## Background
Restaurants with a terrace and keen home cooks want to grill the Argentine way: over an open wood or charcoal fire, setting the heat by moving the grate up and down. Charcoal takes long to light, and on some days there is no time for it. They need an Argentine grill on a wheeled cart that also has gas, to light the charcoal or to cook alone.

## Goals
- Cooking surface of at least 900 x 550 mm, removable for cleaning in pieces of at most 5 kg.
- Food can sit anywhere from 200 mm or less to at least 600 mm above the bed that carries the charcoal.
- Raising 25 kg of food takes at most 100 N at the hand. The grate stays put when let go, also with 40 kg on it.
- Fat is led away from the fire into a vessel that can be exchanged while cooking.
- Room for 15 litres of charcoal. Ash comes out without taking the fire bed apart.
- At least 15 kW of gas heat, set separately in zones at most 200 mm wide, lit without matches. Gas shuts off by itself if a flame dies.
- A cutting board, and a shelf for 20 kg.

## Constraints
- 150 grills a year.
- At most 1,750 mm wide, 900 mm deep and 2,300 mm high over everything that sticks out or turns.
- At most 150 kg. Two people wheel it over paving, lifting at most 350 N each.
- Stays upright on a 10 degree slope with 25 kg of food at the top.
- Stands outdoors all year.
- Propane at 37 mbar from the user's regulator, through a hose with a G 1/4 left-hand union nut. Pipework tight at 150 mbar.

**Design reasoning**

## What hangs on the hand
The moving frame, grate and fat trough come to about 15 kg. With 25 kg of food, 40 kg hangs; with 40 kg on the grate it is 55 kg, so I size the holding parts for 60 kg. Everything near the fire must be free to grow, and fat must not reach flames or gas valves.

## Layout: one fire, two fuels

| Question | Chosen | Alternative | Why it loses |
|---|---|---|---|
| Where the gas goes | Burners under the charcoal | Gas beside charcoal | Two 900 mm surfaces need 1,800 mm; the limit is 1,750, and gas could not light the charcoal |
| Lifting | Two chains on one winch shaft | Two Tr 20 x 4 screws | 400 mm of travel takes 100 turns, with threads in fat and ash |
| Holding | Load brake | Ratchet alone | To lower, the cook lifts the pawl and carries the whole load by hand |
| | | 20:1 worm gear | 400 mm on the same drums takes 24 turns instead of 1.2 |
| Cooking surface | Sloping V-channels | Round bars | Fat drips straight into the fire |

A 1,150 x 650 mm firebox stands on four legs: two with wheels at the right, two with levelling feet at the left under the lifting handles. Two 35 mm posts carry the winch shaft at 1,800 mm.

## Two turns from embers to top
The drums have an 88.9 mm core. On their 6 mm studs the 4 mm chains wind at a radius of 52.45 mm, or 330 mm a turn. The carrier travels 654 mm, from pins on the posts to the drum flange. Both drums wind together, so the grate rises level.

With a 225 mm crank, 40 kg needs 40 x 9.81 x 52.45 / 225 = 91 N, and about 97 N with friction (estimate). The weight of arm and grip alone would add up to 11 N once a turn, 108 N in all. A 76.1 mm drum core would bring that peak down to about 97 N, but give only 289 mm a turn. I keep the quicker winch, and let the crank arm run on past the shaft into a 150 mm disc, cut in one piece with it. Centred 170 mm from the shaft, it adds 1.6 kg and balances the 2.4 N m of arm and grip, which leaves about 97 N. If friction proves to be above 9 N, the smaller core must come too.

Rollers before and behind each post stop the carrier from tipping. Only the right-hand ones are grooved. The left end floats, with 6.5 mm for growth: 1,054 mm x 17.5e-6 x 350 K = 6.5 mm.

## A brake that the load tightens
The crank's hub is a nut on a three-start screw, Tr 20 with 12 mm lead. Raising draws it against a ratchet wheel between two bronze washers. When the hand lets go, the pawl holds the wheel and the load keeps the screw tight. Cranking back eases it.

The washers must grip harder than the thread turns. Per newton of clamp, the greased thread (friction 0.12) gives 9 mm x tan(12.0° + 7.1°) = 3.1 mm of torque. The nut's face is recessed to 68 mm diameter, so it presses at 34 mm radius or more: 0.2 x 34 = 6.8 mm dry. It locks down to a friction of 0.09. A flat face that happened to bear at its 31 mm bore would give 0.2 x 15.5 = 3.1 mm, and might slip.

At 60 kg the brake holds 60 x 9.81 x 0.05245 = 31 N m. Eighteen teeth let the grate drop about 18 mm at most before the pawl catches. The buyer must still say whether that counts as staying put; a second pawl, set half a tooth off, would halve it.

## Leading the fat out
Thirty channels at 33.5 mm pitch slope 5 degrees to the front and drip into a trough. Its floor falls 35 mm to the left, to a cup that hangs beside the control panel. A second cup waits on the shelf. The grate lies in two halves of under 4 kg.

## Gas under embers
Six burners lie at 172 mm pitch. A slotted roof covers each one, and slotted 3 mm plates above the roofs carry the charcoal 42 mm below the rim: 1.01 x 0.51 x 0.042 m = 22 litres. A loose fire wall stands 18 mm behind the valve hood, and the draught between them should cool the valves. The ash drawer runs under the whole fire and pulls out at the back. The insert's rear shelf would catch ash above it, so it is cut away but for a 60 mm tongue under each burner's tail; the roofs over these are 76 mm wide and shed the ash to either side.

## Pieces, materials and processes at 150 a year
Folded sheet needs no tooling of its own, so most of the grill is laser-cut, folded and TIG-welded.

| Pieces | Material | Process | What it asks of the shape |
|---|---|---|---|
| Firebox, insert, trough, drawer, coal grates | Stainless 304, 0.91 to 3.04 mm | Laser, press brake | Inside radius of one thickness, holes clear of bends |
| Legs, posts, shaft, rods, manifold | Stainless 304 tube and bar | Saw, drill | Stock sections |
| Ratchet, pawl, cheeks, crank arm | Stainless 304 plate | Laser | Play in cut holes |
| Crank hub, post heads, venturis | Stainless 304 | Turn | Thread reliefs, chamfers |
| Brake screw, bushes, friction washers | Phosphor bronze | Turn; laser for washers | Loaded bronze faces run on steel |
| Guide rollers | Brass | Turn | Plain bore on a clamped sleeve |
| Channels and their bars | Steel DC01EK, enamelled | Laser, fold, weld, enamel | Room to grow in the carrier |
| Grips, knobs, shelf, cutting board | Oiled ash | Turn, rout | Grain along the length |

Bought: gas valves with flame failure, jets, thermocouples, piezo igniters, chain, wheels, feet, firebricks and screws.

## Order of assembly
1. Weld the firebox, legs, post stays, drawer runners and shelf rails; fit feet, wheels, handle grips and shelf.
2. Drill and clean the manifold before its ends are welded on. Build the gas insert on the bench and test it for leaks.
3. Set in bricks, insert, burners, fire wall, roofs and coal grates, then the drawer.
4. Join posts, shaft, carrier, brake and crank, and lower them in as one unit. Bolt the posts and hang the chains.
5. Lay in the grate halves, then hang trough and cup.

## Check against the brief

The model that follows still lacks three changes asked for here, a bottom stop for the winch, brake washers that press farther out and wood that lasts outdoors; all three hold up its release.

| Target | Verdict |
|---|---|
| Surface 900 x 550 mm, pieces to 5 kg | Met: 995 x 610 mm, halves under 4 kg |
| Food from 200 to 600 mm above the charcoal bed | Met: 163 mm at the high rear edge when down, 764 mm at the low front edge when up |
| 100 N at the hand | To be tested: 91 + 6 = 97 N with the counterweight, friction still to be measured |
| Holds 40 kg on the grate | Missed with greasy washers: below a friction of 0.09 the load runs down. With dry washers it holds by the sums above, to be tested |
| Fat led away, vessel exchangeable | Met only in part: fat that misses the channels falls on the embers, through gaps of 33.5 - 23.9 = 9.6 mm. Unless the buyer agrees to that, narrower gaps or a second row of channels below them must be worked out |
| 15 litres of charcoal, ash out | Met: 22 litres; ash falls past the insert's rear shelf into the drawer, and only a little stays on the 26 mm ledges under the coal grates |
| 15 kW, zones to 200 mm | Zones met at 172 mm; output to be tested, about 6 x 3 kW |
| Lights without matches, shuts off | To be tested: piezo on the outer burners, channels carry the flame across |
| Cutting board, 20 kg shelf | Met: board 690 x 450 mm. With all 20 kg over one shelf rail, a rail of 4.76 mm would see 196 N x 547 mm / 4 / 174 mm³ = 154 MPa, or about 190 with the wood's own weight, too near the yield of about 210. The rails are 6.35 mm thick, which brings that to 190 x (4.76 / 6.35)² = 107 MPa |
| Size | Met: 1,576 of 1,750 mm wide, 791 of 900 mm deep, 2,048 of 2,300 mm high with the crank up |
| 150 kg | Met: about 131 kg by summing the pieces |
| 350 N each to wheel it | To be tested; about 275 N each |
| 10 degree slope | Met: 0.30 m to the edge, mass centre at about 1.1 m, tips at 15 degrees. Food all at the grate's front edge moves the centre 25 / 156 x 0.34 = 0.05 m forward: 13 degrees |
| Outdoors | To be tested; chipped enamel will rust, so grate halves must be sold as spares. Ash rots in the wet (class 5, EN 350): it must give way to thermally modified ash or a durable species |
| Propane hose, 150 mbar | Thread met; tightness to be tested |

Weak spots, all still open:
- One person alone would have to lift about 550 N to wheel the cart; the manual must call for two.
- The crank's grip rises to 2.03 m, high for a short cook. Ask the buyer: posts 150 mm shorter would still lift all the food to 614 mm.
- Nothing stops the crank once the carrier is on its bottom pins. Wound on, the chains would lift the grate backwards without the brake. The winch must get a stop at the bottom; as it makes two turns, a single pin won't do, and the stop has to be worked out.
- Without its counterweight, the crank would turn down to its lowest point when the washers are greasy or the grates are out. Below a friction of 0.09 the load itself still runs down: the washers must press farther out, as a flatter thread could jam, and be tested greased at 60 kg. They reach a radius of 42 mm and the ratchet's teeth begin at 47, so a larger wheel, with pawl and bracket to suit, has to be worked out.
- I estimate 75 to 100 °C around the igniters, which have plastic bodies. Measure this on the first grill, and get the maker's limit; above it, they need a heat shield or a cooler place.

design.py (build123d, millimetres) builds the pieces and their assembly, and ends with product, the parts list, where each made piece names the folder of its shop programs. Its other words: bodies: what moves as one, the first standing still; joins: how the copies of a body hold; joints: a tree, each at 0 in the pose drawn; stops: copies that meet at the end of a range; couples: gears, screws, belts and cables; followers: pushed along until they touch; cables: drawn only; order: each copy with the way it comes from, and how far; show: about six seconds of the product at work; comes_out: pulls right out; in_place: wound, tied or threaded where it sits; carries: the load of its use; yearly: how many are made in a year; spec: the ratings, loads, sizes and flows of such a product; turn: leaves its place by turning. Part 1 of 3:

FILE: design.py
"""Argentine grill: a V-channel grate raised by crank and chains, over a six-burner gas insert, on a wheeled cart."""
from math import atan2, ceil, cos, degrees, pi, radians, sin, sqrt, tan

from build123d import *


# Sheet gauges; every bend has an inside radius of one thickness
SKIN, LIGHT, WALL, STRIP = 0.91, 1.21, 1.52, 3.04
PLATE, THICK = 4.76, 6.35
HEAVY, SLAB = 9.53, 12.7
TAP_DRILL, TAP_DEPTH, TAP_ROOM = {3: 2.5, 4: 3.3, 5: 4.2, 6: 5, 8: 6.8, 10: 8.5}, {6: 14, 8: 21, 10: 21}, 5  # by metric thread
ANGLE, ANGLE_T = 25, 2.5  # the carrier's rails

# Firebox and legs
WIDTH, DEPTH = 1150, 650
BOX_Z, BACK_Z, FRONT_Z, APRON_Z, RIM_Z = 775, 1207, 1168, 833, 928
SLOPE_Y, APRON_Y = 150, -320  # the side panels fall from SLOPE_Y to the front
FLOOR_Z = BOX_Z + WALL
LEG, LEG_T, LEG_R, LEG_Z = 50, 1.5, 3, 60
INNER_X, INNER_Y = WIDTH / 2 - WALL, DEPTH / 2 - WALL
LEG_X, LEG_Y = INNER_X - LEG / 2, INNER_Y - LEG / 2
GAP_X, GAP_Y = INNER_X - LEG, INNER_Y - LEG
BRICK, BRICK_T, BRICK_GAP = 200, 20, 3
SIDE_BRICK_Y = GAP_Y - BRICK_GAP - BRICK / 2
BACK_Y, BACK_BRICK_L, BACK_BRICK_H, BRICK_LIP = DEPTH / 2 - WALL, 250, 124, 40
BACK_BRICK_Z = FLOOR_Z + BRICK - BACK_BRICK_H
RUNNER, RUNNER_T, RUNNER_L, RUNNER_X = 15, 1, 560, 280  # they keep an air gap between ash drawer and floor
RUNNER_Y, RUNNER_PLAY = -240, 1  # their front ends stand in notches of the insert and hold it sideways, clear of its gas inlet
DRAWER_W, DRAWER_H, DRAWER_Y, DRAWER_FACE, DRAWER_PULL = 1010, 25, -229, 58, 22
DRAWER_Z, DRAWER_L, HATCH_H = FLOOR_Z + RUNNER, DEPTH / 2 - DRAWER_Y - SKIN, 52
WHEEL_D, WHEEL_W, WHEEL_HUB, WHEEL_RIM, AXLE_D, AXLE_WASHER = 225, 50, 58, 150, 20, 3
AXLE_L = LEG + AXLE_WASHER + WHEEL_HUB + 0.6
PLUG_FLANGE, PLUG_L = 6, 28
HANDLE_Z, GRIP_D, GRIP_L, CAP_L, ROD_D, GRIP_PLAY = 765, 45, 165, 17, 16, 0.5
ROD_HOLE, AXLE_HOLE, BOSS_HOLE, STOP_HOLE = 16.27, 20.24, 14.29, 10.2  # stock drills, for bars that are welded in
HANDLE_ROD_L, CRANK_ROD_L = LEG + WALL + GRIP_L, HEAVY + GRIP_L + 2 * GRIP_PLAY
TOOL_W, TOOL_L, TOOL_LEAN, TOOL_EYE, TOOL_BARS = 18, 215, 13, 8, [(-285, 672), (-312, 591)]
OPENER_W, OPENER_ZS, OPENER_REACH = 54, (-18, 25), 48  # heights from the lower post bolt
OPENER_FULCRUM, OPENER_HOOK, OPENER_WINDOW = 20, 40, 34  # for a 26 mm crown cap, 32.1 across its skirt

# Shelf and cutting board
SHELF_Z, WOOD_T, SHELF_L, BOARD_W, BOARD_GAP = 410, 30, 1130, 200, 4
BOARD_YS = [k * (BOARD_W + BOARD_GAP) for k in (-1, 0, 1)]
RAIL_X, RAIL_W, SCREW_X, SCREW_DY, PILOT_D, PILOT_L = 517, 46, 506, 45, 3.5, 26
CUTTING_L, STAVE_W, SCOOP_R, SCOOP, WOOD_R = 690, 150, 80, 22, 10

# Posts and winch
POST_X, POST_D, POST_T, POST_Z, HEAD_Z, POST_TOP, SPIGOT = 554, 35, 2, 778, 1765, 1850, 15
BOLT_ZS, BOSS_D, STOP_D, STOP_L = (822, 1150), 14, 10, 52  # lower bolt, bosses and stops
BOSS_L = INNER_X - POST_X + 16  # ends in the post's far wall, for a plug weld
SHAFT_Z, SHAFT_D, BUSH_D, BUSH_FLANGE = 1800, 20, 25, 3
BUSH_OD, BUSH_BORE, BUSH_RIM, SPIGOT_D = BUSH_D + 0.06, SHAFT_D + 0.2, 32, POST_D - 2 * POST_T - 0.4
DRUM_D, DRUM_T, DRUM_L, FLANGE_D, ANCHOR = 88.9, 3, 99, 125, 9
DRUM_END = POST_X - POST_D / 2 - BUSH_FLANGE - 0.5
DRUM_X = DRUM_END - STRIP - DRUM_L
CHAIN_WIRE, CHAIN_PITCH, CHAIN_W, WRAPS, WRAP_PITCH = 4, 19, 14, 1.25, 17  # DIN 5685-A 4 x 19
STUD_D, STUD_L, STUD_OUT, CHAIN_WASHER = 10, 11, 6, 2  # tapped studs for the chains' ends
WIND_R = DRUM_D / 2 + STUD_OUT + CHAIN_WIRE / 2
LINK_SEAT = CHAIN_PITCH / 2 - 2.6  # from a link's middle to the M5 screw in its end

# Load brake and crank. The crank's hub is a nut on the brake hub's three-start screw: raising, and the load itself, draw it tight on
# the ratchet wheel, which the pawl holds; cranking back eases it. The washers run dry; the thread is greased, and too steep to jam.
HUB_X, HUB_D, HUB_BOSS, HUB_BORE, HUB_DEPTH = POST_X + POST_D / 2 + 1, 40, 12, SHAFT_D + 0.1, 22
SLEEVE_D, SLEEVE_AF, SLEEVE_END, DISC_D, PIN_D = 30, 26, 31, 84, 6
SCREW_D, SCREW_PITCH, STARTS, SCREW_CORE, NUT_CORE, NUT_ROOT = 20, 4, 3, 15.5, 16, 20.5  # Tr 20 x 12 (P4)
SCREW_LEAD, THREAD_ANGLE, THREAD_TIP, RELIEF_L = STARTS * SCREW_PITCH, 30, 1.5, 10
NUT_L, NUT_FLANGE, NUT_BOSS, NUT_SPIGOT, NUT_BORES, BACK_OFF = 38, 6, 25, 32, ((31, 12), (26, 8)), 1
RECESS_D, RECESS_L = 68, 1  # the nut's face is recessed, so that it presses the washer only at the rim
RATCHET_X = HUB_X + HUB_BOSS + THICK + STRIP
NUT_X = RATCHET_X + PLATE + STRIP
HUB_L = NUT_X + NUT_L - NUT_BORES[1][1] + BACK_OFF - HUB_X
CRANK_X, CRANK_R, CRANK_W = NUT_X + NUT_BOSS, 225, 45
COUNTER_R, COUNTER_D = 170, 150  # a disc at the arm's far end balances arm and grip
SHAFT_X0, SHAFT_X1, PIN_X = -POST_X - POST_D / 2, HUB_X + HUB_DEPTH - 1, HUB_X + HUB_BOSS / 2
TEETH, TIP_R, ROOT_R, CATCH = 18, 55, 47, 65  # CATCH: angle of the tooth face that the pawl holds
PIVOT, PIVOT_D, PAWL_BORE, PAWL_LIFT, KEEPER_R = (-35, 90), 16, 8.2, 15, 26  # a pin at KEEPER_R keeps the pawl from falling over
PAWL_X = RATCHET_X + PLATE / 2 - HEAVY / 2  # 9.53 thick on a shoulder of 10, the pawl overlaps the wheel by 2.4 on either side
PIVOT_L = PAWL_X - 0.2 - POST_X - SLAB / 2

# Carrier and grate, in a frame that lies in the grate's slope
GRATE_Z, SLOPE, LOWER = 1098, 5, 85
CHANNELS, CHANNEL_PITCH, CHANNEL_V, CHANNEL_L, CHANNEL_Y = 15, 33.5, 11.5, 610, -35
BAR_INSET, RAIL_Z, BAR_TOP, END_STOP = 54, -29, 7, 20  # the channels overhang both bars alike, so a half fits either way round
BAR_YS = [CHANNEL_Y + s * (CHANNEL_L / 2 - BAR_INSET) for s in (-1, 1)]
RAIL_YS = BAR_YS[0] - STRIP / 2 - ANGLE_T, BAR_YS[1] + STRIP / 2 + 2 * ANGLE_T
HALF_X, BAR_L = CHANNELS * CHANNEL_PITCH / 2, CHANNELS * CHANNEL_PITCH - 2
# Grooved rollers locate the carrier on the right post; the left ones are plain, and let it grow by GROWTH (350 K) over the fire
CHEEK_OUT, CHEEK_W, CHEEK_ZS, EYE_Z, GROWTH = 535, 124, (-70, 70), 12, 6.5
CHEEK_X = {-1: CHEEK_OUT - GROWTH - PLATE, 1: CHEEK_OUT - PLATE}  # inner faces, left and right
RAIL_L = sum(CHEEK_X.values())
ROLLER_D, ROLLER_L, ROLLER_BORE, ROLLER_Y, ROLLER_ZS, GROOVE_R, GROOVE = 40, 29.8, 14, 35, (-48, 47), 18, 2.8
PLAIN_D, GROOVE_Z = ROLLER_D - 2 * GROOVE, POST_X - CHEEK_OUT - 0.1
SPACER_D, SPACER_L, M8_HOLE = ROLLER_BORE - 0.2, ROLLER_L + 0.2, 8.4  # the rollers' axles, clamped to the cheeks by M8 screws
END_LINK_X, END_LINK_Z = {s: x - STUD_OUT - CHAIN_WIRE / 2 for s, x in CHEEK_X.items()}, GRATE_Z + EYE_Z + LINK_SEAT
RAISE = SHAFT_Z - FLANGE_D / 2 - GRATE_Z - CHEEK_ZS[1]
STOP_Z = GRATE_Z + CHEEK_ZS[0] - LOWER - STOP_D / 2
TROUGH_X, TROUGH_Y, TROUGH_Z, TROUGH_W, TROUGH_L, TROUGH_H, TROUGH_FALL = -571, -356, 1060, 50, 1115, 52, 1.8
DRAIN_D, CRADLE_X, CUP_D, CUP_T, CUP_H, CUP_X, CUP_Z = 14, 511, 50.8, 1.5, 104, -547, 897
BAIL_D, BAIL_R, BAIL_H, BAIL_NOTCH = 3, 4.5, 89, 3
LUG_L, LUG_W, CRADLE_LIP, SPARE_CUP = 12, 20, 5, (-505, -160)  # the second fat cup waits on the shelf
BAIL_Y = (CUP_D + BAIL_D) / 2

# Gas insert
BURNERS, BURNER_PITCH, KNOB_Z, KNOB_D, KNOB_L, KNOB_PLAY = 6, 172, 871, 58, 22, 0.05
BURNER_XS = [(k - (BURNERS - 1) / 2) * BURNER_PITCH for k in range(BURNERS)]
PAN_W, PAN_YS, BULKHEAD_Y = 1024, (-316, 299), -232
PAN_IN, PAN_BACK = PAN_W - 2 * LIGHT, PAN_YS[1] - LIGHT
TONGUE_W = 60  # what is left of the pan's shelf under each burner's tail
FIRE_Y, FIRE_W, FIRE_CAP, EAR_L, EAR_H = -212, 1014, 14, 10, 45  # the fire wall hangs by its ears, free to grow
FASCIA_Y, FASCIA_H, FASCIA_BACK, IGNITER_X, IGNITER_Z, MARK_D, MARK_R = -350, 72, -268, 494, 878, 4, 36
MANIFOLD, MANIFOLD_T, MANIFOLD_Y, MOUNT_ZS, EARTH_Z = 25, 1.5, -300, (877, 895), 863
MANIFOLD_L, EARTH_WASHER = PAN_IN - 2 * THICK, 1.6
EARTH_X = MANIFOLD_L / 2 - EARTH_WASHER
# Each valve is drawn onto the manifold by a hollow M8 x 1 screw, with a 9 x 2 O-ring in a recess on either side
VALVE_HOLE, VALVE_THREAD, SEAL_BORE, SEAL_CORD, SEAL_RECESS = 8.2, 8, 9, 2, 1.5
VALVE_SEAT, VALVE_BACK, VALVE_NOSE, JET_DROP, SOCKET = 18, 27, 41, 35, 27
SPINDLE_L, SPINDLE_IN, SPINDLE_D, SPINDLE_AF = 66, 11, 8, 6.5
VALVE_PUSH, VALVE_TURN = 3, 210  # pushed in to leave 0; full flame at 90, low flame at the end
MANIFOLD_Z, BURNER_Z = KNOB_Z - VALVE_SEAT - MANIFOLD / 2, KNOB_Z - JET_DROP
KNOB_Y, KNOB_R, DOT_R, DOT_D, DOT_L = MANIFOLD_Y - SPINDLE_L + SPINDLE_IN, 3, 18, 9, 2
INLET_D, INLET_PITCH, INLET_BORE, INLET_SEAT = 13.157, 1.337, 7, 9.8  # G 1/4 left-hand
INLET_X, INLET_L, COLLAR_D, COLLAR_L = 344, 73, 16, 58  # its thread lies below the firebox
MOUTH_Y, VENTURI_D, VENTURI_HEAD, VENTURI_L, THROAT_D, THROAT_L, DIFFUSER_D = -268, 25.7, 40, 64, 12.5, 28, 21
WINDOW_D, WINDOW_Z, SHUTTER_D, SHUTTER_T, SHUTTER_L, SHUTTER_Z = 14, 13, 32, 3, 16, 16  # primary air
BURNER_D, BURNER_T, BURNER_L, TAIL_L, TAIL_HOLE = 25, 1, 480, 26, 11
BURNER_Y, TAIL_W = MOUTH_Y + VENTURI_HEAD, pi * (BURNER_D - BURNER_T) / 2 + BURNER_T
TAIL_Y, TAIL_Z, VENTURI_SPIGOT = BURNER_Y + BURNER_L - TAIL_HOLE, BURNER_Z - BURNER_D / 2, BURNER_D - 2 * BURNER_T - 0.2
PORT_D, PORT_ZS, PORT_ANGLE = 2, [43 + 10 * k for k in range(38)], 65  # a row on each flank
PORTS = [(s * PORT_ANGLE, z) for s in (-1, 1) for z in PORT_ZS] + [(k * PORT_ANGLE / 2, PORT_ZS[0]) for k in (-1, 0, 1)]
CROSS_W, CROSS_ZS, CROSS_XS = 22, (2, 15.5), (6, BURNER_PITCH - BURNER_D / 2 - 2)  # from the burner's axis
LEDGE_Z, LEDGE_W, LEDGE_SPINE = 858.5, 26, 6
SHIELD_HALF, SHIELD_SEAT, SHIELD_SLOPE, SHIELD_L = 38, 31, 30, 494  # their eaves stand 13 above the ports
SHIELD_Z = LEDGE_Z + SHIELD_SEAT * tan(radians(SHIELD_SLOPE)) + SKIN / 2 / cos(radians(SHIELD_SLOPE))
COAL_W, COAL_L, COAL_H, COAL_TUCK, COAL_PITCH, COAL_Y = 333, 500, 25, 10, 339, (FIRE_Y + PAN_BACK) / 2
PROBE_X, PROBE_Z, PROBE_L = 23, 11, 51  # thermocouples, from the burner's axis
SPARK_OUT, SPARK_Z, SPARK_GAP = 24, 6.5, 4  # electrodes, likewise; their bare wire keeps three gaps from the ledge
PROBE_XS = [x - PROBE_X if x > 0 else x + PROBE_X for x in BURNER_XS]
SPARK_X = BURNER_XS[-1] + SPARK_OUT

# Levelling foot
FOOT_M = 10  # thread diameter, M
FOOT_PITCH = 1.5  # thread pitch
FOOT_STUD = 50  # length of thread above the hexagon
FOOT_D = 50  # base diameter
FOOT_H = 27  # height from the floor to the hexagon's top
FOOT_RIM = 4.0  # height of the base's rim
FOOT_AF = 13  # hexagon for the spanner, across flats
FOOT_HEX = 6  # height of the hexagon
FOOT_BALL = 14  # ball diameter
FOOT_PAD = 3  # thickness of the rubber pad under the base, 0 for none

# Ring terminal of the earth leads, bare because of the heat
EARTH_HOLE = 5.3  # hole in the ring
EARTH_B = 8  # ring's outer diameter
EARTH_T = 0.75  # ring thickness
EARTH_F = 6.2  # from the stud's axis to the barrel
EARTH_BARREL = 3.3  # barrel's outer diameter; its bore is BARREL - 2 T
EARTH_BARRELL = 4.8  # barrel length

SIDES = (-1, 1)
MIN, MAX = (Align.CENTER, Align.CENTER, Align.MIN), (Align.CENTER, Align.CENTER, Align.MAX)
ALONG_X = {-1: Rot(0, -90, 0), 1: Rot(0, 90, 0)}  # turns a piece's z axis to -x or +x
ALONG_Y = {-1: Rot(90, 0, 0), 1: Rot(-90, 0, 0)}
GRATE = Pos(0, 0, GRATE_Z) * Rot(SLOPE, 0, 0)
ROLLERS = [Pos(a * (CHEEK_X[a] + PLATE), b * ROLLER_Y, GRATE_Z + z) * ALONG_X[a] for a in SIDES for b in SIDES for z in ROLLER_ZS]


def polar(r, angle):
    return r * cos(radians(angle)), r * sin(radians(angle))


def folded(plane, path, t, width):
    """Sheet folded along the path of its middle, as wide on either side of the plane."""
    with BuildPart() as sheet:
        with BuildSketch(plane):
            with BuildLine():
                FilletPolyline(*path, radius=1.5 * t)
            trace(line_width=t)
        extrude(amount=width / 2, both=True, dir=plane.z_dir)
    return sheet.part


def ring(d, bore, length):
    with BuildPart() as piece:
        Cylinder(d / 2, length, align=MIN)
        if bore:
            Cylinder(bore / 2, length, align=MIN, mode=Mode.SUBTRACT)
    return piece.part


def tapped_rod(d, length, thread):
    """Round bar with a tapped hole in its upper end."""
    with BuildPart() as rod:
        Cylinder(d / 2, length, align=MIN)
        with Locations((0, 0, length)):
            Hole(thread / 2, TAP_DEPTH[thread])
            Hole(TAP_DRILL[thread] / 2, TAP_DEPTH[thread] + TAP_ROOM)
    return rod.part


def square_tube(size, wall, r, length):
    with BuildPart() as tube:
        with BuildSketch():
            RectangleRounded(size, size, r)
            if r > wall:
                RectangleRounded(size - 2 * wall, size - 2 * wall, r - wall, mode=Mode.SUBTRACT)
            else:
                Rectangle(size - 2 * wall, size - 2 * wall, mode=Mode.SUBTRACT)
        extrude(amount=length)
    return tube.part


def end_plate(width, depth):
    """Closes the end of a channel that is folded from SKIN."""
    with BuildPart() as end:
        with BuildSketch(Plane.YZ):
            Rectangle(width, depth - SKIN, align=(Align.CENTER, Align.MIN))
            fillet(vertices().group_by(Axis.Y)[0], SKIN)
        extrude(amount=SKIN)
    return end.part


# Cart and firebox

def make_tub():
    front, back = APRON_Y + WALL / 2, DEPTH / 2 - WALL / 2
    with BuildPart() as tub:
        add(folded(Plane.YZ, [(front, APRON_Z - BOX_Z), (front, WALL / 2), (back, WALL / 2), (back, BACK_Z - BOX_Z)], WALL, 2 * GAP_X))
        Box(2 * INNER_X, 2 * GAP_Y, WALL, align=MIN)
        with BuildSketch():  # air for the valves and burners, and the way out for the gas inlet
            with Locations(*[(x, MOUTH_Y + WINDOW_Z) for x in BURNER_XS]):
                SlotOverall(100, 24)
            with Locations((INLET_X, MANIFOLD_Y)):
                Circle(COLLAR_D / 2 + 4)
        extrude(amount=WALL, mode=Mode.SUBTRACT)
        with BuildSketch(Plane.XZ.offset(-BACK_Y)):  # hatch for the ash drawer
            with Locations((0, DRAWER_Z - BOX_Z - 1)):
                RectangleRounded(DRAWER_W + 6, HATCH_H, 2, align=(Align.CENTER, Align.MIN))
        extrude(amount=-WALL, mode=Mode.SUBTRACT)
    return tub.part


def make_brick_shelf():
    y = BACK_Y - BRICK_T - 1.3 - LIGHT / 2  # holds the rear bricks upright, above the hatch
    return folded(Plane.YZ, [(BACK_Y, -LIGHT / 2), (y, -LIGHT / 2), (y, BRICK_LIP)], LIGHT, DRAWER_W)


def make_runner():
    return square_tube(RUNNER, RUNNER_T, 2 * RUNNER_T, RUNNER_L)


def make_ash_drawer():
    front, face, z = DRAWER_Y + SKIN / 2, DEPTH / 2 + SKIN / 2, SKIN / 2
    path = [(front, DRAWER_H), (front, z), (face, z), (face, DRAWER_FACE), (face + DRAWER_PULL, DRAWER_FACE), (face + DRAWER_PULL, DRAWER_FACE - 8)]
    with BuildPart() as drawer:  # catches ash and fat, and pulls out at the back
        add(folded(Plane.YZ, path, SKIN, DRAWER_W))
        with BuildSketch(Plane.XZ.offset(-DEPTH / 2)):  # air for the fire
            with Locations((0, DRAWER_H + 13)), GridLocations(98, 13, 10, 2):
                SlotOverall(80, 8)
        extrude(amount=-SKIN, mode=Mode.SUBTRACT)
    return drawer.part


def make_drawer_side():
    return end_plate(DRAWER_L, DRAWER_H)


def make_side_panel(side):
    height, lip, y = BACK_Z - BOX_Z, -side * (LEG + WALL), DEPTH / 2 - WALL / 2
    x, fall = -side * WALL / 2, FRONT_Z - BOX_Z
    with BuildPart() as panel:
        add(folded(Plane.XY.offset(height / 2), [(lip, -y), (x, -y), (x, y), (lip, y)], WALL, height))
        with BuildSketch(Plane.YZ):
            Polygon((SLOPE_Y, height), (-DEPTH / 2, height), (-DEPTH / 2, fall), (-DEPTH / 2 + 2 * WALL, fall), align=None)
            with Locations(*[(0, z - BOX_Z) for z in BOLT_ZS]):
                Circle(4.5)
        extrude(amount=2 * LEG, both=True, mode=Mode.SUBTRACT)
    return panel.part


def make_leg(z, d, turn):
    with BuildPart() as leg:
        add(square_tube(LEG, LEG_T, LEG_R, RIM_Z - LEG_Z))
        with Locations(Pos(0, 0, z - LEG_Z) * turn):
            Hole(d / 2)
    return leg.part


def make_foot_leg():
    return make_leg(HANDLE_Z, ROD_HOLE, ALONG_X[1])


def make_wheel_leg():
    return make_leg(WHEEL_D / 2, AXLE_HOLE, ALONG_Y[1])


def make_leg_cap():
    with BuildPart() as cap:
        with BuildSketch():
            RectangleRounded(LEG - LEG_T, LEG - LEG_T, LEG_R)
            Circle(2, mode=Mode.SUBTRACT)  # vent
        extrude(amount=WALL)
    return cap.part


def make_post_stay():
    with BuildPart() as stay:  # from leg to leg: holds the post lengthwise, and the side bricks upright
        with BuildSketch():
            with Locations((GAP_X - 5, 0)):
                Rectangle(LEG + 2.5 - BRICK_T, 2 * GAP_Y, align=(Align.MIN, Align.CENTER))
                Rectangle(LEG + 5, 2 * (SIDE_BRICK_Y - BRICK / 2 - BRICK_GAP), align=(Align.MIN, Align.CENTER))
            with Locations((POST_X, 0)):
                Circle(POST_D / 2 + 0.3, mode=Mode.SUBTRACT)
                Rectangle(POST_D, BOSS_D + 4, align=(Align.MIN, Align.CENTER), mode=Mode.SUBTRACT)
        extrude(amount=STRIP)
    return stay.part


def make_post_shoe():
    return ring(SPIGOT_D - 0.2, 12, HEAVY)  # plug-welded to the floor; the post's foot goes over it


def make_axle():
    return tapped_rod(AXLE_D, AXLE_L, 10)


def make_handle_rod():
    return tapped_rod(ROD_D, HANDLE_ROD_L, 8)


def make_crank_rod():
    return tapped_rod(ROD_D, CRANK_ROD_L, 8)  # welded at the back of the arm and dressed flush

def make_grip():
    with BuildPart() as grip:
        add(ring(GRIP_D, ROD_D + GRIP_PLAY, GRIP_L))
        chamfer(grip.edges().filter_by(GeomType.CIRCLE).group_by(SortBy.RADIUS)[-1], 1)
    return grip.part


def make_grip_cap():
    with BuildPart() as cap:
        Cylinder(GRIP_D / 2, CAP_L, align=MIN)
        chamfer(cap.edges().sort_by(Axis.Z)[-1], 2)
        with Locations((0, 0, CAP_L)):
            CounterSinkHole(4.5, 9, counter_sink_angle=90)
    return cap.part


def make_tool_bar():
    with BuildPart() as bar:
        with BuildSketch(Plane.XZ):
            SlotCenterPoint((0, 0), polar(TOOL_L, 90 - TOOL_LEAN), TOOL_W)
            split(bisect_by=Plane.YZ)
            split(bisect_by=Plane.XZ.offset(25), keep=Keep.BOTTOM)
            with Locations(polar(TOOL_L, 90 - TOOL_LEAN)):
                Circle(TOOL_EYE / 2, mode=Mode.SUBTRACT)
        extrude(amount=HEAVY / 2, both=True)
    return bar.part

def make_bottle_opener():
    low, top = OPENER_ZS
    with BuildPart() as opener:
        add(folded(Plane.XZ, [(-STRIP / 2, low), (-STRIP / 2, top), (-OPENER_REACH, top)], STRIP, OPENER_W))
        fillet(opener.edges().filter_by(Axis.Z).group_by(Axis.X)[0], 12)
        with Locations(ALONG_X[1]):
            Hole(8)  # clears the post's screw
        with BuildSketch(Plane.XY.offset(top)):  # the window's outer edge hooks under the cap's skirt, its inner edge bears on the crown
            with Locations((-(OPENER_FULCRUM + OPENER_HOOK) / 2, 0)):
                RectangleRounded(OPENER_HOOK - OPENER_FULCRUM, OPENER_WINDOW, 4)
        extrude(amount=STRIP, both=True, mode=Mode.SUBTRACT)
    return opener.part


def shelf_screws():
    return [(SCREW_X, y + s * SCREW_DY) for y in BOARD_YS for s in SIDES]


def make_shelf_rail():
    with BuildPart() as rail:
        with BuildSketch():
            with Locations((RAIL_X, 0)):
                Rectangle(RAIL_W, 2 * GAP_Y + LEG)
            with Locations((LEG_X, -LEG_Y), (LEG_X, LEG_Y)):
                RectangleRounded(LEG, LEG, LEG_R, mode=Mode.SUBTRACT)
        extrude(amount=THICK)
        with Locations(*[Pos(x, y, 0) * Rot(180, 0, 0) for x, y in shelf_screws()]):
            CounterSinkHole(2.75, 5, counter_sink_angle=90)
    return rail.part


def shelf_board(cutouts):
    with BuildPart() as board:
        with BuildSketch():
            Rectangle(SHELF_L, BOARD_W)
            add(cutouts, mode=Mode.SUBTRACT)
            fillet(vertices().filter_by(lambda v: abs(v.X) > SHELF_L / 2 - 0.1), 3)
        extrude(amount=WOOD_T)
        with GridLocations(2 * SCREW_X, 2 * SCREW_DY, 2, 2):
            Cylinder(PILOT_D / 2, PILOT_L, align=MIN, mode=Mode.SUBTRACT)
    return board.part


def make_outer_board():
    with BuildSketch() as notches:
        with Locations(*[(s * (GAP_X - 4 + LEG), GAP_Y - 4 + LEG - BOARD_YS[-1]) for s in SIDES]):
            RectangleRounded(2 * LEG, 2 * LEG, WOOD_R)
    return shelf_board(notches.sketch)


def make_middle_board():
    with BuildSketch() as scoops:
        with GridLocations(SHELF_L + 2 * (SCOOP_R - SCOOP), 0, 2, 1):
            Circle(SCOOP_R)
    return shelf_board(scoops.sketch)


def make_outer_stave():
    with BuildPart() as stave:
        with BuildSketch():
            Rectangle(CUTTING_L, STAVE_W)
            fillet(vertices().group_by(Axis.Y)[-1], 3 * WOOD_R)
        extrude(amount=WOOD_T)
    return stave.part


def make_middle_stave():
    with BuildPart() as stave:
        with BuildSketch():
            Rectangle(CUTTING_L, STAVE_W)
            with Locations((SCOOP - SCOOP_R - CUTTING_L / 2, 0)):
                Circle(SCOOP_R, mode=Mode.SUBTRACT)
        extrude(amount=WOOD_T)
    return stave.part


# Posts, winch and brake

def make_post():
    with BuildPart() as post:
        add(ring(POST_D, POST_D - 2 * POST_T, HEAD_Z - POST_Z))
        with Locations(*[Pos(0, 0, z - POST_Z) * ALONG_X[1] for z in BOLT_ZS]):
            Cylinder(BOSS_HOLE / 2, POST_D, mode=Mode.SUBTRACT)
        with Locations(Pos(0, 0, STOP_Z - POST_Z) * ALONG_X[1]):
            Cylinder(STOP_HOLE / 2, POST_D, mode=Mode.SUBTRACT)
    return post.part


def make_post_boss():
    return tapped_rod(BOSS_D, BOSS_L, 8)


def make_stop_pin():
    return ring(STOP_D, 0, STOP_L)


def make_post_head():
    with BuildPart() as head:
        Cylinder(POST_D / 2, POST_TOP - HEAD_Z, align=MIN)
        Cylinder(SPIGOT_D / 2, SPIGOT, align=MAX)
        chamfer(head.edges().sort_by(Axis.Z)[0], 1)
        with Locations(Pos(0, 0, SHAFT_Z - HEAD_Z) * ALONG_X[1]):
            Hole(BUSH_D / 2)
    return head.part


def make_bush():
    with BuildPart() as bush:
        Cylinder(BUSH_OD / 2, POST_D, align=MIN)
        chamfer(bush.edges().sort_by(Axis.Z)[-1], 0.5)
        Cylinder(BUSH_RIM / 2, BUSH_FLANGE, align=MAX)
        Hole(BUSH_BORE / 2)
    return bush.part


def make_shaft():
    with BuildPart() as shaft:
        with BuildSketch(Plane.YZ.offset(SHAFT_X0)):
            Circle(SHAFT_D / 2)
        extrude(amount=SHAFT_X1 - SHAFT_X0)
        with Locations(Pos(PIN_X, 0, 0) * ALONG_Y[1]):
            Hole(PIN_D / 2)
    return shaft.part


def make_drum_tube():
    with BuildPart() as tube:
        add(ring(DRUM_D, DRUM_D - 2 * DRUM_T, DRUM_L), rotation=(0, 90, 0))
        with Locations((ANCHOR, 0, DRUM_D / 2)):
            Hole(STOP_HOLE / 2, 2 * DRUM_T)
    return tube.part


def make_chain_stud():
    return ring(STUD_D, 5, STUD_L)  # M5


def make_drum_flange():
    with BuildPart() as flange:
        add(ring(FLANGE_D, SHAFT_D + 0.3, STRIP))
        with Locations((DRUM_D / 2 - 3 * DRUM_T, 0)):
            Hole(2)  # vent
    return flange.part


def thread_grooves(root, mouth, top):
    """The grooves of the brake's thread, one turn each, from a height downward; root and mouth are diameters."""
    half = THREAD_TIP / 2 + abs(mouth - root) / 2 * tan(radians(THREAD_ANGLE / 2))
    with BuildPart() as groove:
        with BuildLine():
            Helix(SCREW_LEAD, SCREW_LEAD, root / 2)
        with BuildSketch(Plane.XZ):
            Polygon((root / 2, -THREAD_TIP / 2), (mouth / 2, -half), (mouth / 2, half), (root / 2, THREAD_TIP / 2), align=None)
        sweep(is_frenet=True)
    return [Pos(0, 0, top - k * SCREW_PITCH) * groove.part for k in range(3 * STARTS)]


def make_brake_hub():
    with BuildPart() as hub:
        with Locations((0, 0, HUB_L)):
            Cylinder(SCREW_D / 2, HUB_L - SLEEVE_END - RELIEF_L, align=MAX)
        chamfer(hub.edges().sort_by(Axis.Z)[-1], 1.5)
        for groove in thread_grooves(SCREW_CORE, SCREW_D + 1, HUB_L):
            add(groove, mode=Mode.SUBTRACT)
        with BuildSketch():
            Circle(SLEEVE_D / 2)
            Rectangle(SLEEVE_AF, SLEEVE_D, mode=Mode.INTERSECT)
        extrude(amount=SLEEVE_END)
        Cylinder(HUB_D / 2, HUB_BOSS, align=MIN)
        Cylinder(SCREW_CORE / 2 - 0.2, SLEEVE_END + RELIEF_L, align=MIN)
        with Locations((0, 0, HUB_L)):
            Hole(4, TAP_DEPTH[8])
            Hole(TAP_DRILL[8] / 2, TAP_DEPTH[8] + TAP_ROOM)
        Cylinder(HUB_BORE / 2, HUB_DEPTH, align=MIN, mode=Mode.SUBTRACT)
        with Locations(Pos(0, 0, HUB_BOSS / 2) * ALONG_Y[1]):
            Hole(PIN_D / 2)
    return hub.part


def make_crank_hub():
    (inner_d, inner_l), (outer_d, outer_l) = NUT_BORES
    with BuildPart() as hub:
        for d, length in ((DISC_D, NUT_FLANGE), (HUB_D, NUT_BOSS), (NUT_SPIGOT, NUT_L)):
            Cylinder(d / 2, length, align=MIN)
        for d, depth in ((inner_d, inner_l), (RECESS_D, RECESS_L)):
            Cylinder(d / 2, depth, align=MIN, mode=Mode.SUBTRACT)
        with Locations((0, 0, NUT_L)):
            CounterBoreHole(NUT_CORE / 2, outer_d / 2, outer_l)
        for groove in thread_grooves(NUT_ROOT, NUT_CORE - 1, HUB_X + HUB_L - NUT_X - SCREW_PITCH / 2):
            add(groove, mode=Mode.SUBTRACT)
    return hub.part


def make_brake_plate():
    with BuildPart() as plate:  # keyed on the hub's flats
        with BuildSketch():
            Circle(SLEEVE_D / 2 + 0.15)
            Rectangle(SLEEVE_AF + 0.3, DISC_D, mode=Mode.INTERSECT)
        keyhole = extrude(amount=THICK, mode=Mode.PRIVATE)
        Cylinder(DISC_D / 2, THICK, align=MIN)
        add(keyhole, mode=Mode.SUBTRACT)
    return plate.part


def make_friction_washer():
    return ring(DISC_D, SLEEVE_D + 0.4, STRIP)  # runs dry


def make_ratchet_wheel():
    tooth = (TIP_R, -3.5), (TIP_R, -2), (ROOT_R, 0)
    with BuildPart() as wheel:
        with BuildSketch(Plane.YZ):
            Polygon(*[polar(r, CATCH + k * 360 / TEETH + angle) for k in range(TEETH) for r, angle in tooth], align=None)
            Circle(SLEEVE_D / 2 + 0.15, mode=Mode.SUBTRACT)
        extrude(amount=PLATE)
    return wheel.part


def make_pawl():
    root, heel, back = [Vector(polar(r, CATCH + a)) - Vector(PIVOT) for r, a in ((ROOT_R + 0.3, 0.4), (TIP_R + 4, -2.5), (TIP_R + 1.5, 17))]
    with BuildPart() as pawl:
        with BuildSketch(Plane.YZ):
            Circle(12)
            Polygon(polar(12, 230), back, root, heel, polar(12, 60), align=None)
            Circle(PAWL_BORE / 2, mode=Mode.SUBTRACT)
        extrude(amount=HEAVY)
    return pawl.part


def make_pawl_bracket():
    top = Vector(PIVOT[0], SHAFT_Z + PIVOT[1] - POST_TOP)
    with BuildPart() as bracket:
        with BuildSketch(Plane.YZ):
            with BuildLine():
                Line((-12, 0), (12, 0))
                CenterArc(top, 12, 0, 360)
                CenterArc(top + polar(KEEPER_R, PAWL_LIFT), 9, 0, 360)
            make_hull()
        extrude(amount=SLAB / 2, both=True)
    return bracket.part


def make_pawl_pivot():
    return tapped_rod(PIVOT_D, PIVOT_L, 6)


def make_crank_arm():
    with BuildPart() as arm:
        with BuildSketch(Plane.YZ):
            with Locations((0, (CRANK_R - COUNTER_R) / 2)):
                SlotCenterToCenter(CRANK_R + COUNTER_R, CRANK_W, rotation=90)
            with Locations((0, -COUNTER_R)):
                Circle(COUNTER_D / 2)
            Circle(NUT_SPIGOT / 2 + 0.15, mode=Mode.SUBTRACT)
            with Locations((0, CRANK_R)):
                Circle(ROD_D / 2 + 0.15, mode=Mode.SUBTRACT)
        extrude(amount=HEAVY)
    return arm.part


# Carrier, grate and fat trough

def make_cheek():
    with BuildPart() as cheek:
        with BuildSketch(Plane.YZ):
            with Locations(Rot(0, 0, SLOPE) * Pos(sum(RAIL_YS) / 2, RAIL_Z + ANGLE / 2)):
                RectangleRounded(RAIL_YS[1] - RAIL_YS[0] + 12, ANGLE + 12, 4)
            RectangleRounded(CHEEK_W, CHEEK_ZS[1] - CHEEK_ZS[0], 15)
            fillet(vertices().filter_by(lambda v: abs(abs(v.X) - CHEEK_W / 2) < 0.1 and abs(v.Y) < 50), 12)  # the arms' roots
            with Locations(*[(s * ROLLER_Y, z) for s in SIDES for z in ROLLER_ZS]):
                Circle(M8_HOLE / 2, mode=Mode.SUBTRACT)
            with Locations((-WIND_R, EYE_Z)):
                Circle(STOP_HOLE / 2, mode=Mode.SUBTRACT)
        extrude(amount=PLATE / 2, both=True)
    return cheek.part


def make_carrier_rail():
    with BuildPart() as rail:
        with BuildSketch(Plane.YZ):
            Rectangle(ANGLE, ANGLE_T, align=Align.MIN)
            Rectangle(ANGLE_T, ANGLE, align=Align.MIN)
        extrude(amount=RAIL_L / 2, both=True)
    return rail.part


def make_grate_stop():
    with BuildPart() as stop:  # stands in a rail's corner, 2 from the end of a grate bar
        Box(PLATE, END_STOP, END_STOP, align=(Align.CENTER, Align.MIN, Align.MIN))
    return stop.part


def make_roller():
    with BuildPart() as roller:
        with BuildSketch(Plane.XZ):
            Rectangle(ROLLER_D / 2, ROLLER_L, align=Align.MIN)
            with Locations((ROLLER_D / 2 - GROOVE + GROOVE_R, GROOVE_Z)):
                Circle(GROOVE_R, mode=Mode.SUBTRACT)
        revolve(axis=Axis.Z)
        Hole(ROLLER_BORE / 2)
    return roller.part


def make_plain_roller():
    return ring(PLAIN_D, ROLLER_BORE, ROLLER_L)


def make_roller_axle():
    return ring(SPACER_D, M8_HOLE, SPACER_L)


def vee(half, t, length, slope):
    """A channel or roof along y, with the corner of its middle line at the origin."""
    rise = half * tan(radians(slope))
    return folded(Plane.XZ, [(-half, rise), (0, 0), (half, rise)], t, length)


def make_channel():
    return vee(CHANNEL_V, LIGHT, CHANNEL_L, 45)


def make_grate_bar():
    corner, foot = -LIGHT / sqrt(2), RAIL_Z + ANGLE_T
    with BuildPart() as bar:
        with BuildSketch(Plane.XZ):
            with Locations((0, foot)):
                Rectangle(BAR_L, BAR_TOP - foot, align=(Align.CENTER, Align.MIN))
            with GridLocations(CHANNEL_PITCH, 0, CHANNELS, 1):
                Polygon((0, corner), (10, corner + 10), (-10, corner + 10), align=None, mode=Mode.SUBTRACT)
        extrude(amount=STRIP / 2, both=True)
    return bar.part


def trough_depth(x):
    return TROUGH_H - x * tan(radians(TROUGH_FALL))


def make_trough():
    y, z = (TROUGH_W - SKIN) / 2, TROUGH_H * cos(radians(TROUGH_FALL))
    with BuildPart() as trough:  # drawn with its floor level; it hangs with its rim level
        add(folded(Plane.YZ.offset(TROUGH_L / 2), [(-y, z), (-y, SKIN / 2), (y, SKIN / 2), (y, z)], SKIN, TROUGH_L))
        with Locations(Pos(0, 0, z) * Rot(0, TROUGH_FALL, 0)):
            Box(3 * TROUGH_L, 2 * TROUGH_W, TROUGH_H, align=MIN, mode=Mode.SUBTRACT)
            with Locations((CUP_X - TROUGH_X, 0)):  # keeps the cup's bail over the drain
                Box(BAIL_D + 1, 2 * TROUGH_W, 2 * BAIL_NOTCH, mode=Mode.SUBTRACT)
        with Locations((CUP_X - TROUGH_X, 0)):
            Hole(DRAIN_D / 2)
    return trough.part


def make_trough_lug():
    with BuildPart() as lug:  # under the trough, beside a cradle: it can't slide lengthwise
        Box(LUG_L, LUG_W, PLATE, align=MAX)
    return lug.part


def make_deep_end():
    return end_plate(TROUGH_W - 2 * SKIN, trough_depth(0))


def make_shallow_end():
    return end_plate(TROUGH_W - 2 * SKIN, trough_depth(TROUGH_L))


def make_cradle(side):
    """Welded to the carrier's front rail; the trough lies in its notch."""
    floor = TROUGH_Z - GRATE_Z - trough_depth(side * CRADLE_X - TROUGH_X - STRIP)
    front, rail = TROUGH_Y - TROUGH_W / 2 - 6, Rot(0, 0, SLOPE) * Pos(RAIL_YS[0], RAIL_Z)
    foot, top = [(rail * Pos(0, z)).position for z in (2, ANGLE - 2)]
    heel = [(13, -7), (13, 14)] if side < 0 else [(8, -7)]  # the deep cradle is cut back, to pass the insert's corner at the lower stop
    with BuildPart() as cradle:
        with BuildSketch(Plane.YZ):
            Polygon((front, floor + CRADLE_LIP), (front, floor - 7), *[(front + TROUGH_W + y, floor + z) for y, z in heel], foot, top,
                    (front + TROUGH_W, top.Y), (front + TROUGH_W, floor + CRADLE_LIP), align=None)
            with Locations((TROUGH_Y, floor)):
                Rectangle(TROUGH_W + 0.6, 2 * TROUGH_H, align=(Align.CENTER, Align.MIN), mode=Mode.SUBTRACT)
        extrude(amount=STRIP / 2, both=True)
    return cradle.part


def make_cup():
    return ring(CUP_D, CUP_D - 2 * CUP_T, CUP_H)


def make_cup_bottom():
    return ring(CUP_D - 1, 0, WALL)


def make_cup_bail():
    with BuildPart() as bail:  # slides over the trough's deep end
        with BuildLine(Plane.YZ):
            FilletPolyline((-BAIL_Y, 0), (-BAIL_Y, BAIL_H), (BAIL_Y, BAIL_H), (BAIL_Y, 0), radius=BAIL_R)
        with BuildSketch():
            with Locations((0, -BAIL_Y)):
                Circle(BAIL_D / 2)
        sweep()
    return bail.part


# Gas insert

def make_pan():
    x, front, back = (PAN_W - LIGHT) / 2, PAN_YS[0], PAN_YS[1] - LIGHT / 2
    top, shelf = RIM_Z - FLOOR_Z, TAIL_Z - FLOOR_Z
    corner = shelf + 2 * LIGHT
    with BuildPart() as pan:  # two sides and a back, open below to the ash drawer; the burners' tails lie on its shelf
        add(folded(Plane.XY.offset((corner + top) / 2), [(-x, front), (-x, back), (x, back), (x, front)], LIGHT, top - corner))
        add(folded(Plane.YZ, [(back, top), (back, shelf - LIGHT / 2), (TAIL_Y - TAIL_HOLE, shelf - LIGHT / 2)], LIGHT, PAN_W - 6 * LIGHT))
        with Locations((0, PAN_BACK - 5, shelf)), GridLocations(BURNER_PITCH, 0, BURNERS + 1, 1):  # ash falls past the burners' tails
            Box(BURNER_PITCH - TONGUE_W, 100, 3 * LIGHT, align=(Align.CENTER, Align.MAX, Align.CENTER), mode=Mode.SUBTRACT)
        with Locations((-x, front), (x, front)):
            Box(LIGHT, PAN_BACK - 3 * LIGHT - front, corner, align=(Align.CENTER, Align.MIN, Align.MIN))
        with Locations((0, FIRE_Y - WALL / 2, top)):  # slots for the fire wall's ears
            Box(PAN_W, WALL + 0.6, EAR_H, align=MAX, mode=Mode.SUBTRACT)
        with BuildSketch(Plane.XZ.offset(-PAN_BACK)):  # air for the fire
            with Locations((0, shelf + 16)), GridLocations(BURNER_PITCH, 0, BURNERS - 1, 1):
                SlotOverall(120, 16)
        extrude(amount=-LIGHT, mode=Mode.SUBTRACT)
        with Locations(*[(x, TAIL_Y, shelf) for x in BURNER_XS]):
            Hole(3.2, LIGHT)
        with Locations(*[Pos(0, MANIFOLD_Y, z - FLOOR_Z) * ALONG_X[1] for z in MOUNT_ZS]):
            Hole(2.75)
    return pan.part

def make_hood():
    front, back, top = PAN_YS[0] + SKIN / 2, BULKHEAD_Y - SKIN / 2, RIM_Z - KNOB_Z - SKIN / 2
    with BuildPart() as hood:  # roofs the valves; its bulkhead stands an air gap away from the fire wall
        add(folded(Plane.YZ, [(front, FASCIA_H / 2 - 3), (front, top), (back, top), (back, FLOOR_Z - KNOB_Z)], SKIN, PAN_IN))
        with BuildSketch(Plane.XZ.offset(-back)):
            with Locations(*[(x, -JET_DROP) for x in BURNER_XS]):
                Circle(SHUTTER_D / 2 + 2)
            with Locations(*[(x, PROBE_Z - JET_DROP) for x in PROBE_XS], *[(s * SPARK_X, SPARK_Z - JET_DROP) for s in SIDES]):
                Circle(4.15)
            with Locations(*[(s * RUNNER_X, FLOOR_Z - KNOB_Z) for s in SIDES]):  # notches for the runners
                RectangleRounded(RUNNER + 2 * RUNNER_PLAY, 2 * (RUNNER + RUNNER_PLAY), 2)
            with Locations((0, 15)), GridLocations(BURNER_PITCH, 50, BURNERS - 1, 2):  # the gap's draught draws cool air over the valves
                SlotOverall(90, 8)
        extrude(amount=SKIN, both=True, mode=Mode.SUBTRACT)
    return hood.part


def make_fire_wall():
    y, top, bottom = -WALL / 2, RIM_Z - LEDGE_Z, DRAWER_Z + DRAWER_H + 3 - LEDGE_Z
    with BuildPart() as wall:  # keeps coals and glow off the hood, and lifts out
        add(folded(Plane.YZ, [(y, bottom), (y, top - WALL / 2), (-FIRE_CAP, top - WALL / 2)], WALL, FIRE_W))
        with Locations((0, y, top - EAR_H)):
            Box(FIRE_W + 2 * EAR_L, WALL, EAR_H - 4 * WALL, align=MIN)
        with Locations(*[(x, y, -STRIP - 1) for x in BURNER_XS]):  # straddles burners and probes
            Box(2 * SPARK_OUT + 16, WALL, -bottom, align=MAX, mode=Mode.SUBTRACT)
    return wall.part

def make_fascia():
    x, z, y = (PAN_W + LIGHT) / 2, (FASCIA_H - LIGHT) / 2, LIGHT / 2
    lip, cheek = PAN_YS[0] - FASCIA_Y, FASCIA_BACK - FASCIA_Y
    with BuildPart() as fascia:
        add(folded(Plane.YZ, [(lip, -z), (y, -z), (y, z), (lip, z)], LIGHT, PAN_W - 4 * LIGHT))
        add(folded(Plane.XY, [(-x, cheek), (-x, y), (x, y), (x, cheek)], LIGHT, FASCIA_H - 6 * LIGHT))
        with BuildSketch(Plane.XZ):
            with Locations(*[(x, 0) for x in BURNER_XS]):
                Circle(SPINDLE_D / 2 + 2)
                with Locations((-MARK_R, 0)):  # mark for full flame
                    Circle(MARK_D / 2)
            with Locations(*[(s * IGNITER_X, IGNITER_Z - KNOB_Z) for s in SIDES]):
                Circle(8.15)
        extrude(amount=-LIGHT, mode=Mode.SUBTRACT)
        with Locations(*[Pos(0, MANIFOLD_Y - FASCIA_Y, z - KNOB_Z) * ALONG_X[1] for z in MOUNT_ZS]):
            Hole(2.75)
    return fascia.part


def make_manifold():
    with BuildPart() as manifold:
        with Locations((-MANIFOLD_L / 2, 0, 0)):
            add(square_tube(MANIFOLD, MANIFOLD_T, 2 * MANIFOLD_T, MANIFOLD_L), rotation=(0, 90, 0))
        with Locations(*[(x, 0) for x in BURNER_XS]):
            Hole(VALVE_HOLE / 2)
        with Locations((INLET_X, 0, MANIFOLD_T - MANIFOLD / 2)):
            Hole(INLET_BORE / 2, MANIFOLD_T)
    return manifold.part


def make_manifold_end():
    with BuildPart() as end:
        with BuildSketch(Plane.YZ):
            with Locations((0, -MANIFOLD / 2 - 5)):
                RectangleRounded(MANIFOLD + 6, MOUNT_ZS[1] - MANIFOLD_Z + MANIFOLD / 2 + 13, 4, align=(Align.CENTER, Align.MIN))
            with Locations(*[(0, z - MANIFOLD_Z) for z in (*MOUNT_ZS, EARTH_Z)]):
                Circle(2.5, mode=Mode.SUBTRACT)
        extrude(amount=THICK / 2, both=True)
    return end.part


def make_inlet():
    with BuildPart() as inlet:  # takes the hose's G 1/4 left-hand union nut, in the open under the firebox
        Cylinder(INLET_D / 2, INLET_L, align=MIN)
        chamfer(inlet.edges().sort_by(Axis.Z)[-1], 1)
        Cylinder(COLLAR_D / 2, COLLAR_L, align=MIN)
        with Locations((0, 0, INLET_L)):  # seat for the hose's ball nose
            CounterSinkHole(INLET_BORE / 2, INLET_SEAT / 2, counter_sink_angle=90)
    return inlet.part


def spindle_section(play=0):
    with BuildSketch() as section:
        Circle(SPINDLE_D / 2 + play)
        split(bisect_by=Plane.XZ.offset(SPINDLE_AF - SPINDLE_D / 2 + play), keep=Keep.BOTTOM)
        fillet(vertices().group_by(Axis.Y)[0], 1.6 + play)
    return section.sketch


def make_knob():
    with BuildPart() as knob:
        Cylinder(KNOB_D / 2, KNOB_L, align=MIN)
        fillet(knob.edges().sort_by(Axis.Z)[-1], KNOB_R)
        extrude(spindle_section(KNOB_PLAY), SPINDLE_IN, mode=Mode.SUBTRACT)
        with Locations((0, 0, KNOB_L)):
            CounterSinkHole(2.25, 4.5, counter_sink_angle=90)
        with Locations((0, DOT_R, KNOB_L)):
            Hole(DOT_D / 2, DOT_L)  # pointer dot
    return knob.part


def make_burner():
    r, neck = BURNER_D / 2, BURNER_L - TAIL_L - 1.2 * BURNER_D
    with BuildPart() as burner:  # along z, ports toward +y
        Cylinder(r, neck, align=MIN)
        for shrink, mode in ((0, Mode.ADD), (BURNER_T, Mode.SUBTRACT)):
            with BuildSketch(Plane.XY.offset(neck)):
                Circle(r - shrink)
            with BuildSketch(Plane.XY.offset(BURNER_L - TAIL_L)):
                with Locations((0, BURNER_T - r)):
                    Ellipse(TAIL_W / 2 - shrink, BURNER_T - 0.9 * shrink)
            loft(mode=mode)
        Cylinder(r - BURNER_T, neck, align=MIN, mode=Mode.SUBTRACT)
        with Locations((0, BURNER_T - r, BURNER_L)):
            Box(TAIL_W, 2 * BURNER_T, TAIL_L, align=MAX)
        with Locations(*[Rot(0, 0, angle) * Pos(0, r, z) * ALONG_Y[1] for angle, z in PORTS]):
            Hole(PORT_D / 2, 2 * BURNER_T)
        with Locations(Pos(0, 0, BURNER_L - TAIL_HOLE) * ALONG_Y[1]):
            Hole(2.75, BURNER_D)
    return burner.part


def make_venturi():
    spigot = VENTURI_SPIGOT / 2
    with BuildPart() as venturi:  # sits on the valve's nose; the jet draws air through its windows
        add(turned((THROAT_D / 2, 0), (VENTURI_D / 2, 0), (VENTURI_D / 2, VENTURI_HEAD), (spigot, VENTURI_HEAD), (spigot, VENTURI_L),
                   (DIFFUSER_D / 2, VENTURI_L), (THROAT_D / 2, THROAT_L)))
        with Locations(Pos(0, 0, WINDOW_Z) * ALONG_X[1]):
            Hole(WINDOW_D / 2)
    return venturi.part


def make_air_shutter():
    with BuildPart() as shutter:  # slides over the windows; its M3 set screw is reached through the floor's air slot
        add(ring(SHUTTER_D, SHUTTER_D - 2 * SHUTTER_T, SHUTTER_L))
        with Locations(Pos(0, -SHUTTER_D / 2, SHUTTER_L / 2) * ALONG_Y[-1]):
            Hole(1.5, 2 * SHUTTER_T)
    return shutter.part


def make_ledge():
    with BuildPart() as ledge:  # welded all along its spine; carries the coal grates
        with BuildSketch():
            Rectangle(FIRE_W, LEDGE_W, align=(Align.CENTER, Align.MIN))
            with Locations(*[(x, LEDGE_SPINE) for x in BURNER_XS]):  # a way out for each burner, between two fingers for its shield
                Rectangle(2 * SHIELD_SEAT - 14, LEDGE_W, align=(Align.CENTER, Align.MIN), mode=Mode.SUBTRACT)
                with GridLocations(2 * SHIELD_SEAT + 10, 0, 2, 1):
                    Rectangle(10, LEDGE_W, align=(Align.CENTER, Align.MIN), mode=Mode.SUBTRACT)
        extrude(amount=-STRIP)
    return ledge.part


def make_shield():
    with BuildPart() as shield:  # roofs all of a burner's ports, its thermocouple and its electrode
        add(vee(SHIELD_HALF, SKIN, SHIELD_L, -SHIELD_SLOPE))
        for s in SIDES:
            with BuildSketch(Rot(0, s * SHIELD_SLOPE, 0) * Pos(s * SHIELD_HALF * 0.6, 0)):
                with GridLocations(0, 80, 1, 5):
                    SlotOverall(60, 8, rotation=90)
            extrude(amount=SKIN, both=True, mode=Mode.SUBTRACT)
    return shield.part


def make_crossover():
    (low, top), (start, end), y = CROSS_ZS, CROSS_XS, CROSS_W / 2
    with BuildPart() as channel:  # over two ports; welded to one burner and free at the next
        add(folded(Plane.YZ.offset((start + end) / 2), [(-y, low), (-y, top), (y, top), (y, low)], SKIN, end - start))
        with Locations(ALONG_Y[1]):
            Hole(BURNER_D / 2)
    return channel.part


def make_coal_grate():
    x, foot = (COAL_W - STRIP) / 2, STRIP / 2 * sin(atan2(COAL_TUCK, COAL_H))
    with BuildPart() as grate:  # one of three; its flanges stand on the ledges, clear of the shields
        add(folded(Plane.XZ, [(COAL_TUCK - x, foot), (-x, foot + COAL_H), (x, foot + COAL_H), (x - COAL_TUCK, foot)], STRIP, COAL_L))
        with BuildSketch(Plane.XY.offset(foot + COAL_H)):
            with GridLocations(150, 26, 2, 19):
                SlotOverall(140, 19)
        extrude(amount=STRIP, both=True, mode=Mode.SUBTRACT)
    return grate.part


# Bought parts

def hexagon(af, height, bore=0):
    with BuildPart() as nut:
        with BuildSketch():
            RegularPolygon(af / 2, 6, major_radius=False)
            if bore:
                Circle(bore / 2, mode=Mode.SUBTRACT)
        extrude(amount=height)
    return nut.part


def turned(*outline):
    """A round part from its half section, as (radius, z) corners."""
    with BuildPart() as part:
        with BuildSketch(Plane.XZ):
            Polygon(*outline, align=None)
        revolve(axis=Axis.Z)
    return part.part


def socket_screw(outline, key):
    with BuildPart() as screw:
        add(turned(*outline))
        with Locations((0, 0, outline[-1][1] - 0.6 * key)):
            add(hexagon(key, key), mode=Mode.SUBTRACT)
    return screw.part


def make_button_screw(d, length):
    head, k = {5: 9.5, 8: 14, 10: 17.5}[d] / 2, 0.55 * d
    dome = (head, 0), (head, 0.15 * k), (0.9 * head, 0.4 * k), (0.42 * head, k), (0, k)
    return socket_screw([(0, -length), (d / 2, -length), (d / 2, 0), *dome], d // 2 + 1)


def make_countersunk_screw(d, length, head=2.24):
    return socket_screw([(0, -length), (d / 2, -length), (d / 2, (1 - head) * d / 2), (head * d / 2, 0), (0, 0)], 0.625 * d)


def make_pawl_screw():
    return socket_screw([(0, -11), (3, -11), (3, 0), (4, 0), (4, 10), (6.5, 10), (6.5, 15.5), (0, 15.5)], 4)


def make_set_screw():
    return socket_screw([(0, -4), (1.15, -4), (1.5, -3.6), (1.5, 0), (0, 0)], 1.5)


def make_clinch_nut():
    return turned((2.5, -0.9), (3.2, -0.9), (3.2, 0), (4.35, 0), (4.35, 2), (2.5, 2))


def make_spring_pin():
    return turned((1.8, -20), (PIN_D / 2, -20), (PIN_D / 2, 20), (1.8, 20))


def make_brick(length, height):
    with BuildPart() as brick:
        Box(length, BRICK_T, height, align=MIN)
    return brick.part


def make_tube_plug():
    with BuildPart() as plug:  # its gripping ribs are drawn as bent into the tube
        with BuildSketch():
            RectangleRounded(LEG, LEG, LEG_R)
        extrude(amount=-PLUG_FLANGE)
        with BuildSketch():
            RectangleRounded(LEG - 2 * LEG_T, LEG - 2 * LEG_T, LEG_R - LEG_T)
        extrude(amount=PLUG_L)
        Hole(5)
    return plug.part


def make_foot_stud():
    ball = FOOT_PAD + 3 + FOOT_BALL / 2 - FOOT_H
    with BuildPart() as stud:
        Cylinder(FOOT_M / 2, FOOT_STUD, align=(Align.CENTER, Align.CENTER, Align.MIN))
        chamfer(stud.edges().sort_by(Axis.Z)[-1], FOOT_PITCH * 0.6)
        with BuildSketch():
            RegularPolygon(FOOT_AF / 2, 6, major_radius=False)
        extrude(amount=-FOOT_HEX)
        with Locations((0, 0, ball)):
            Sphere(FOOT_BALL / 2)
            Cylinder(FOOT_BALL * 0.29, -FOOT_HEX - ball, align=(Align.CENTER, Align.CENTER, Align.MIN))
    return stud.part
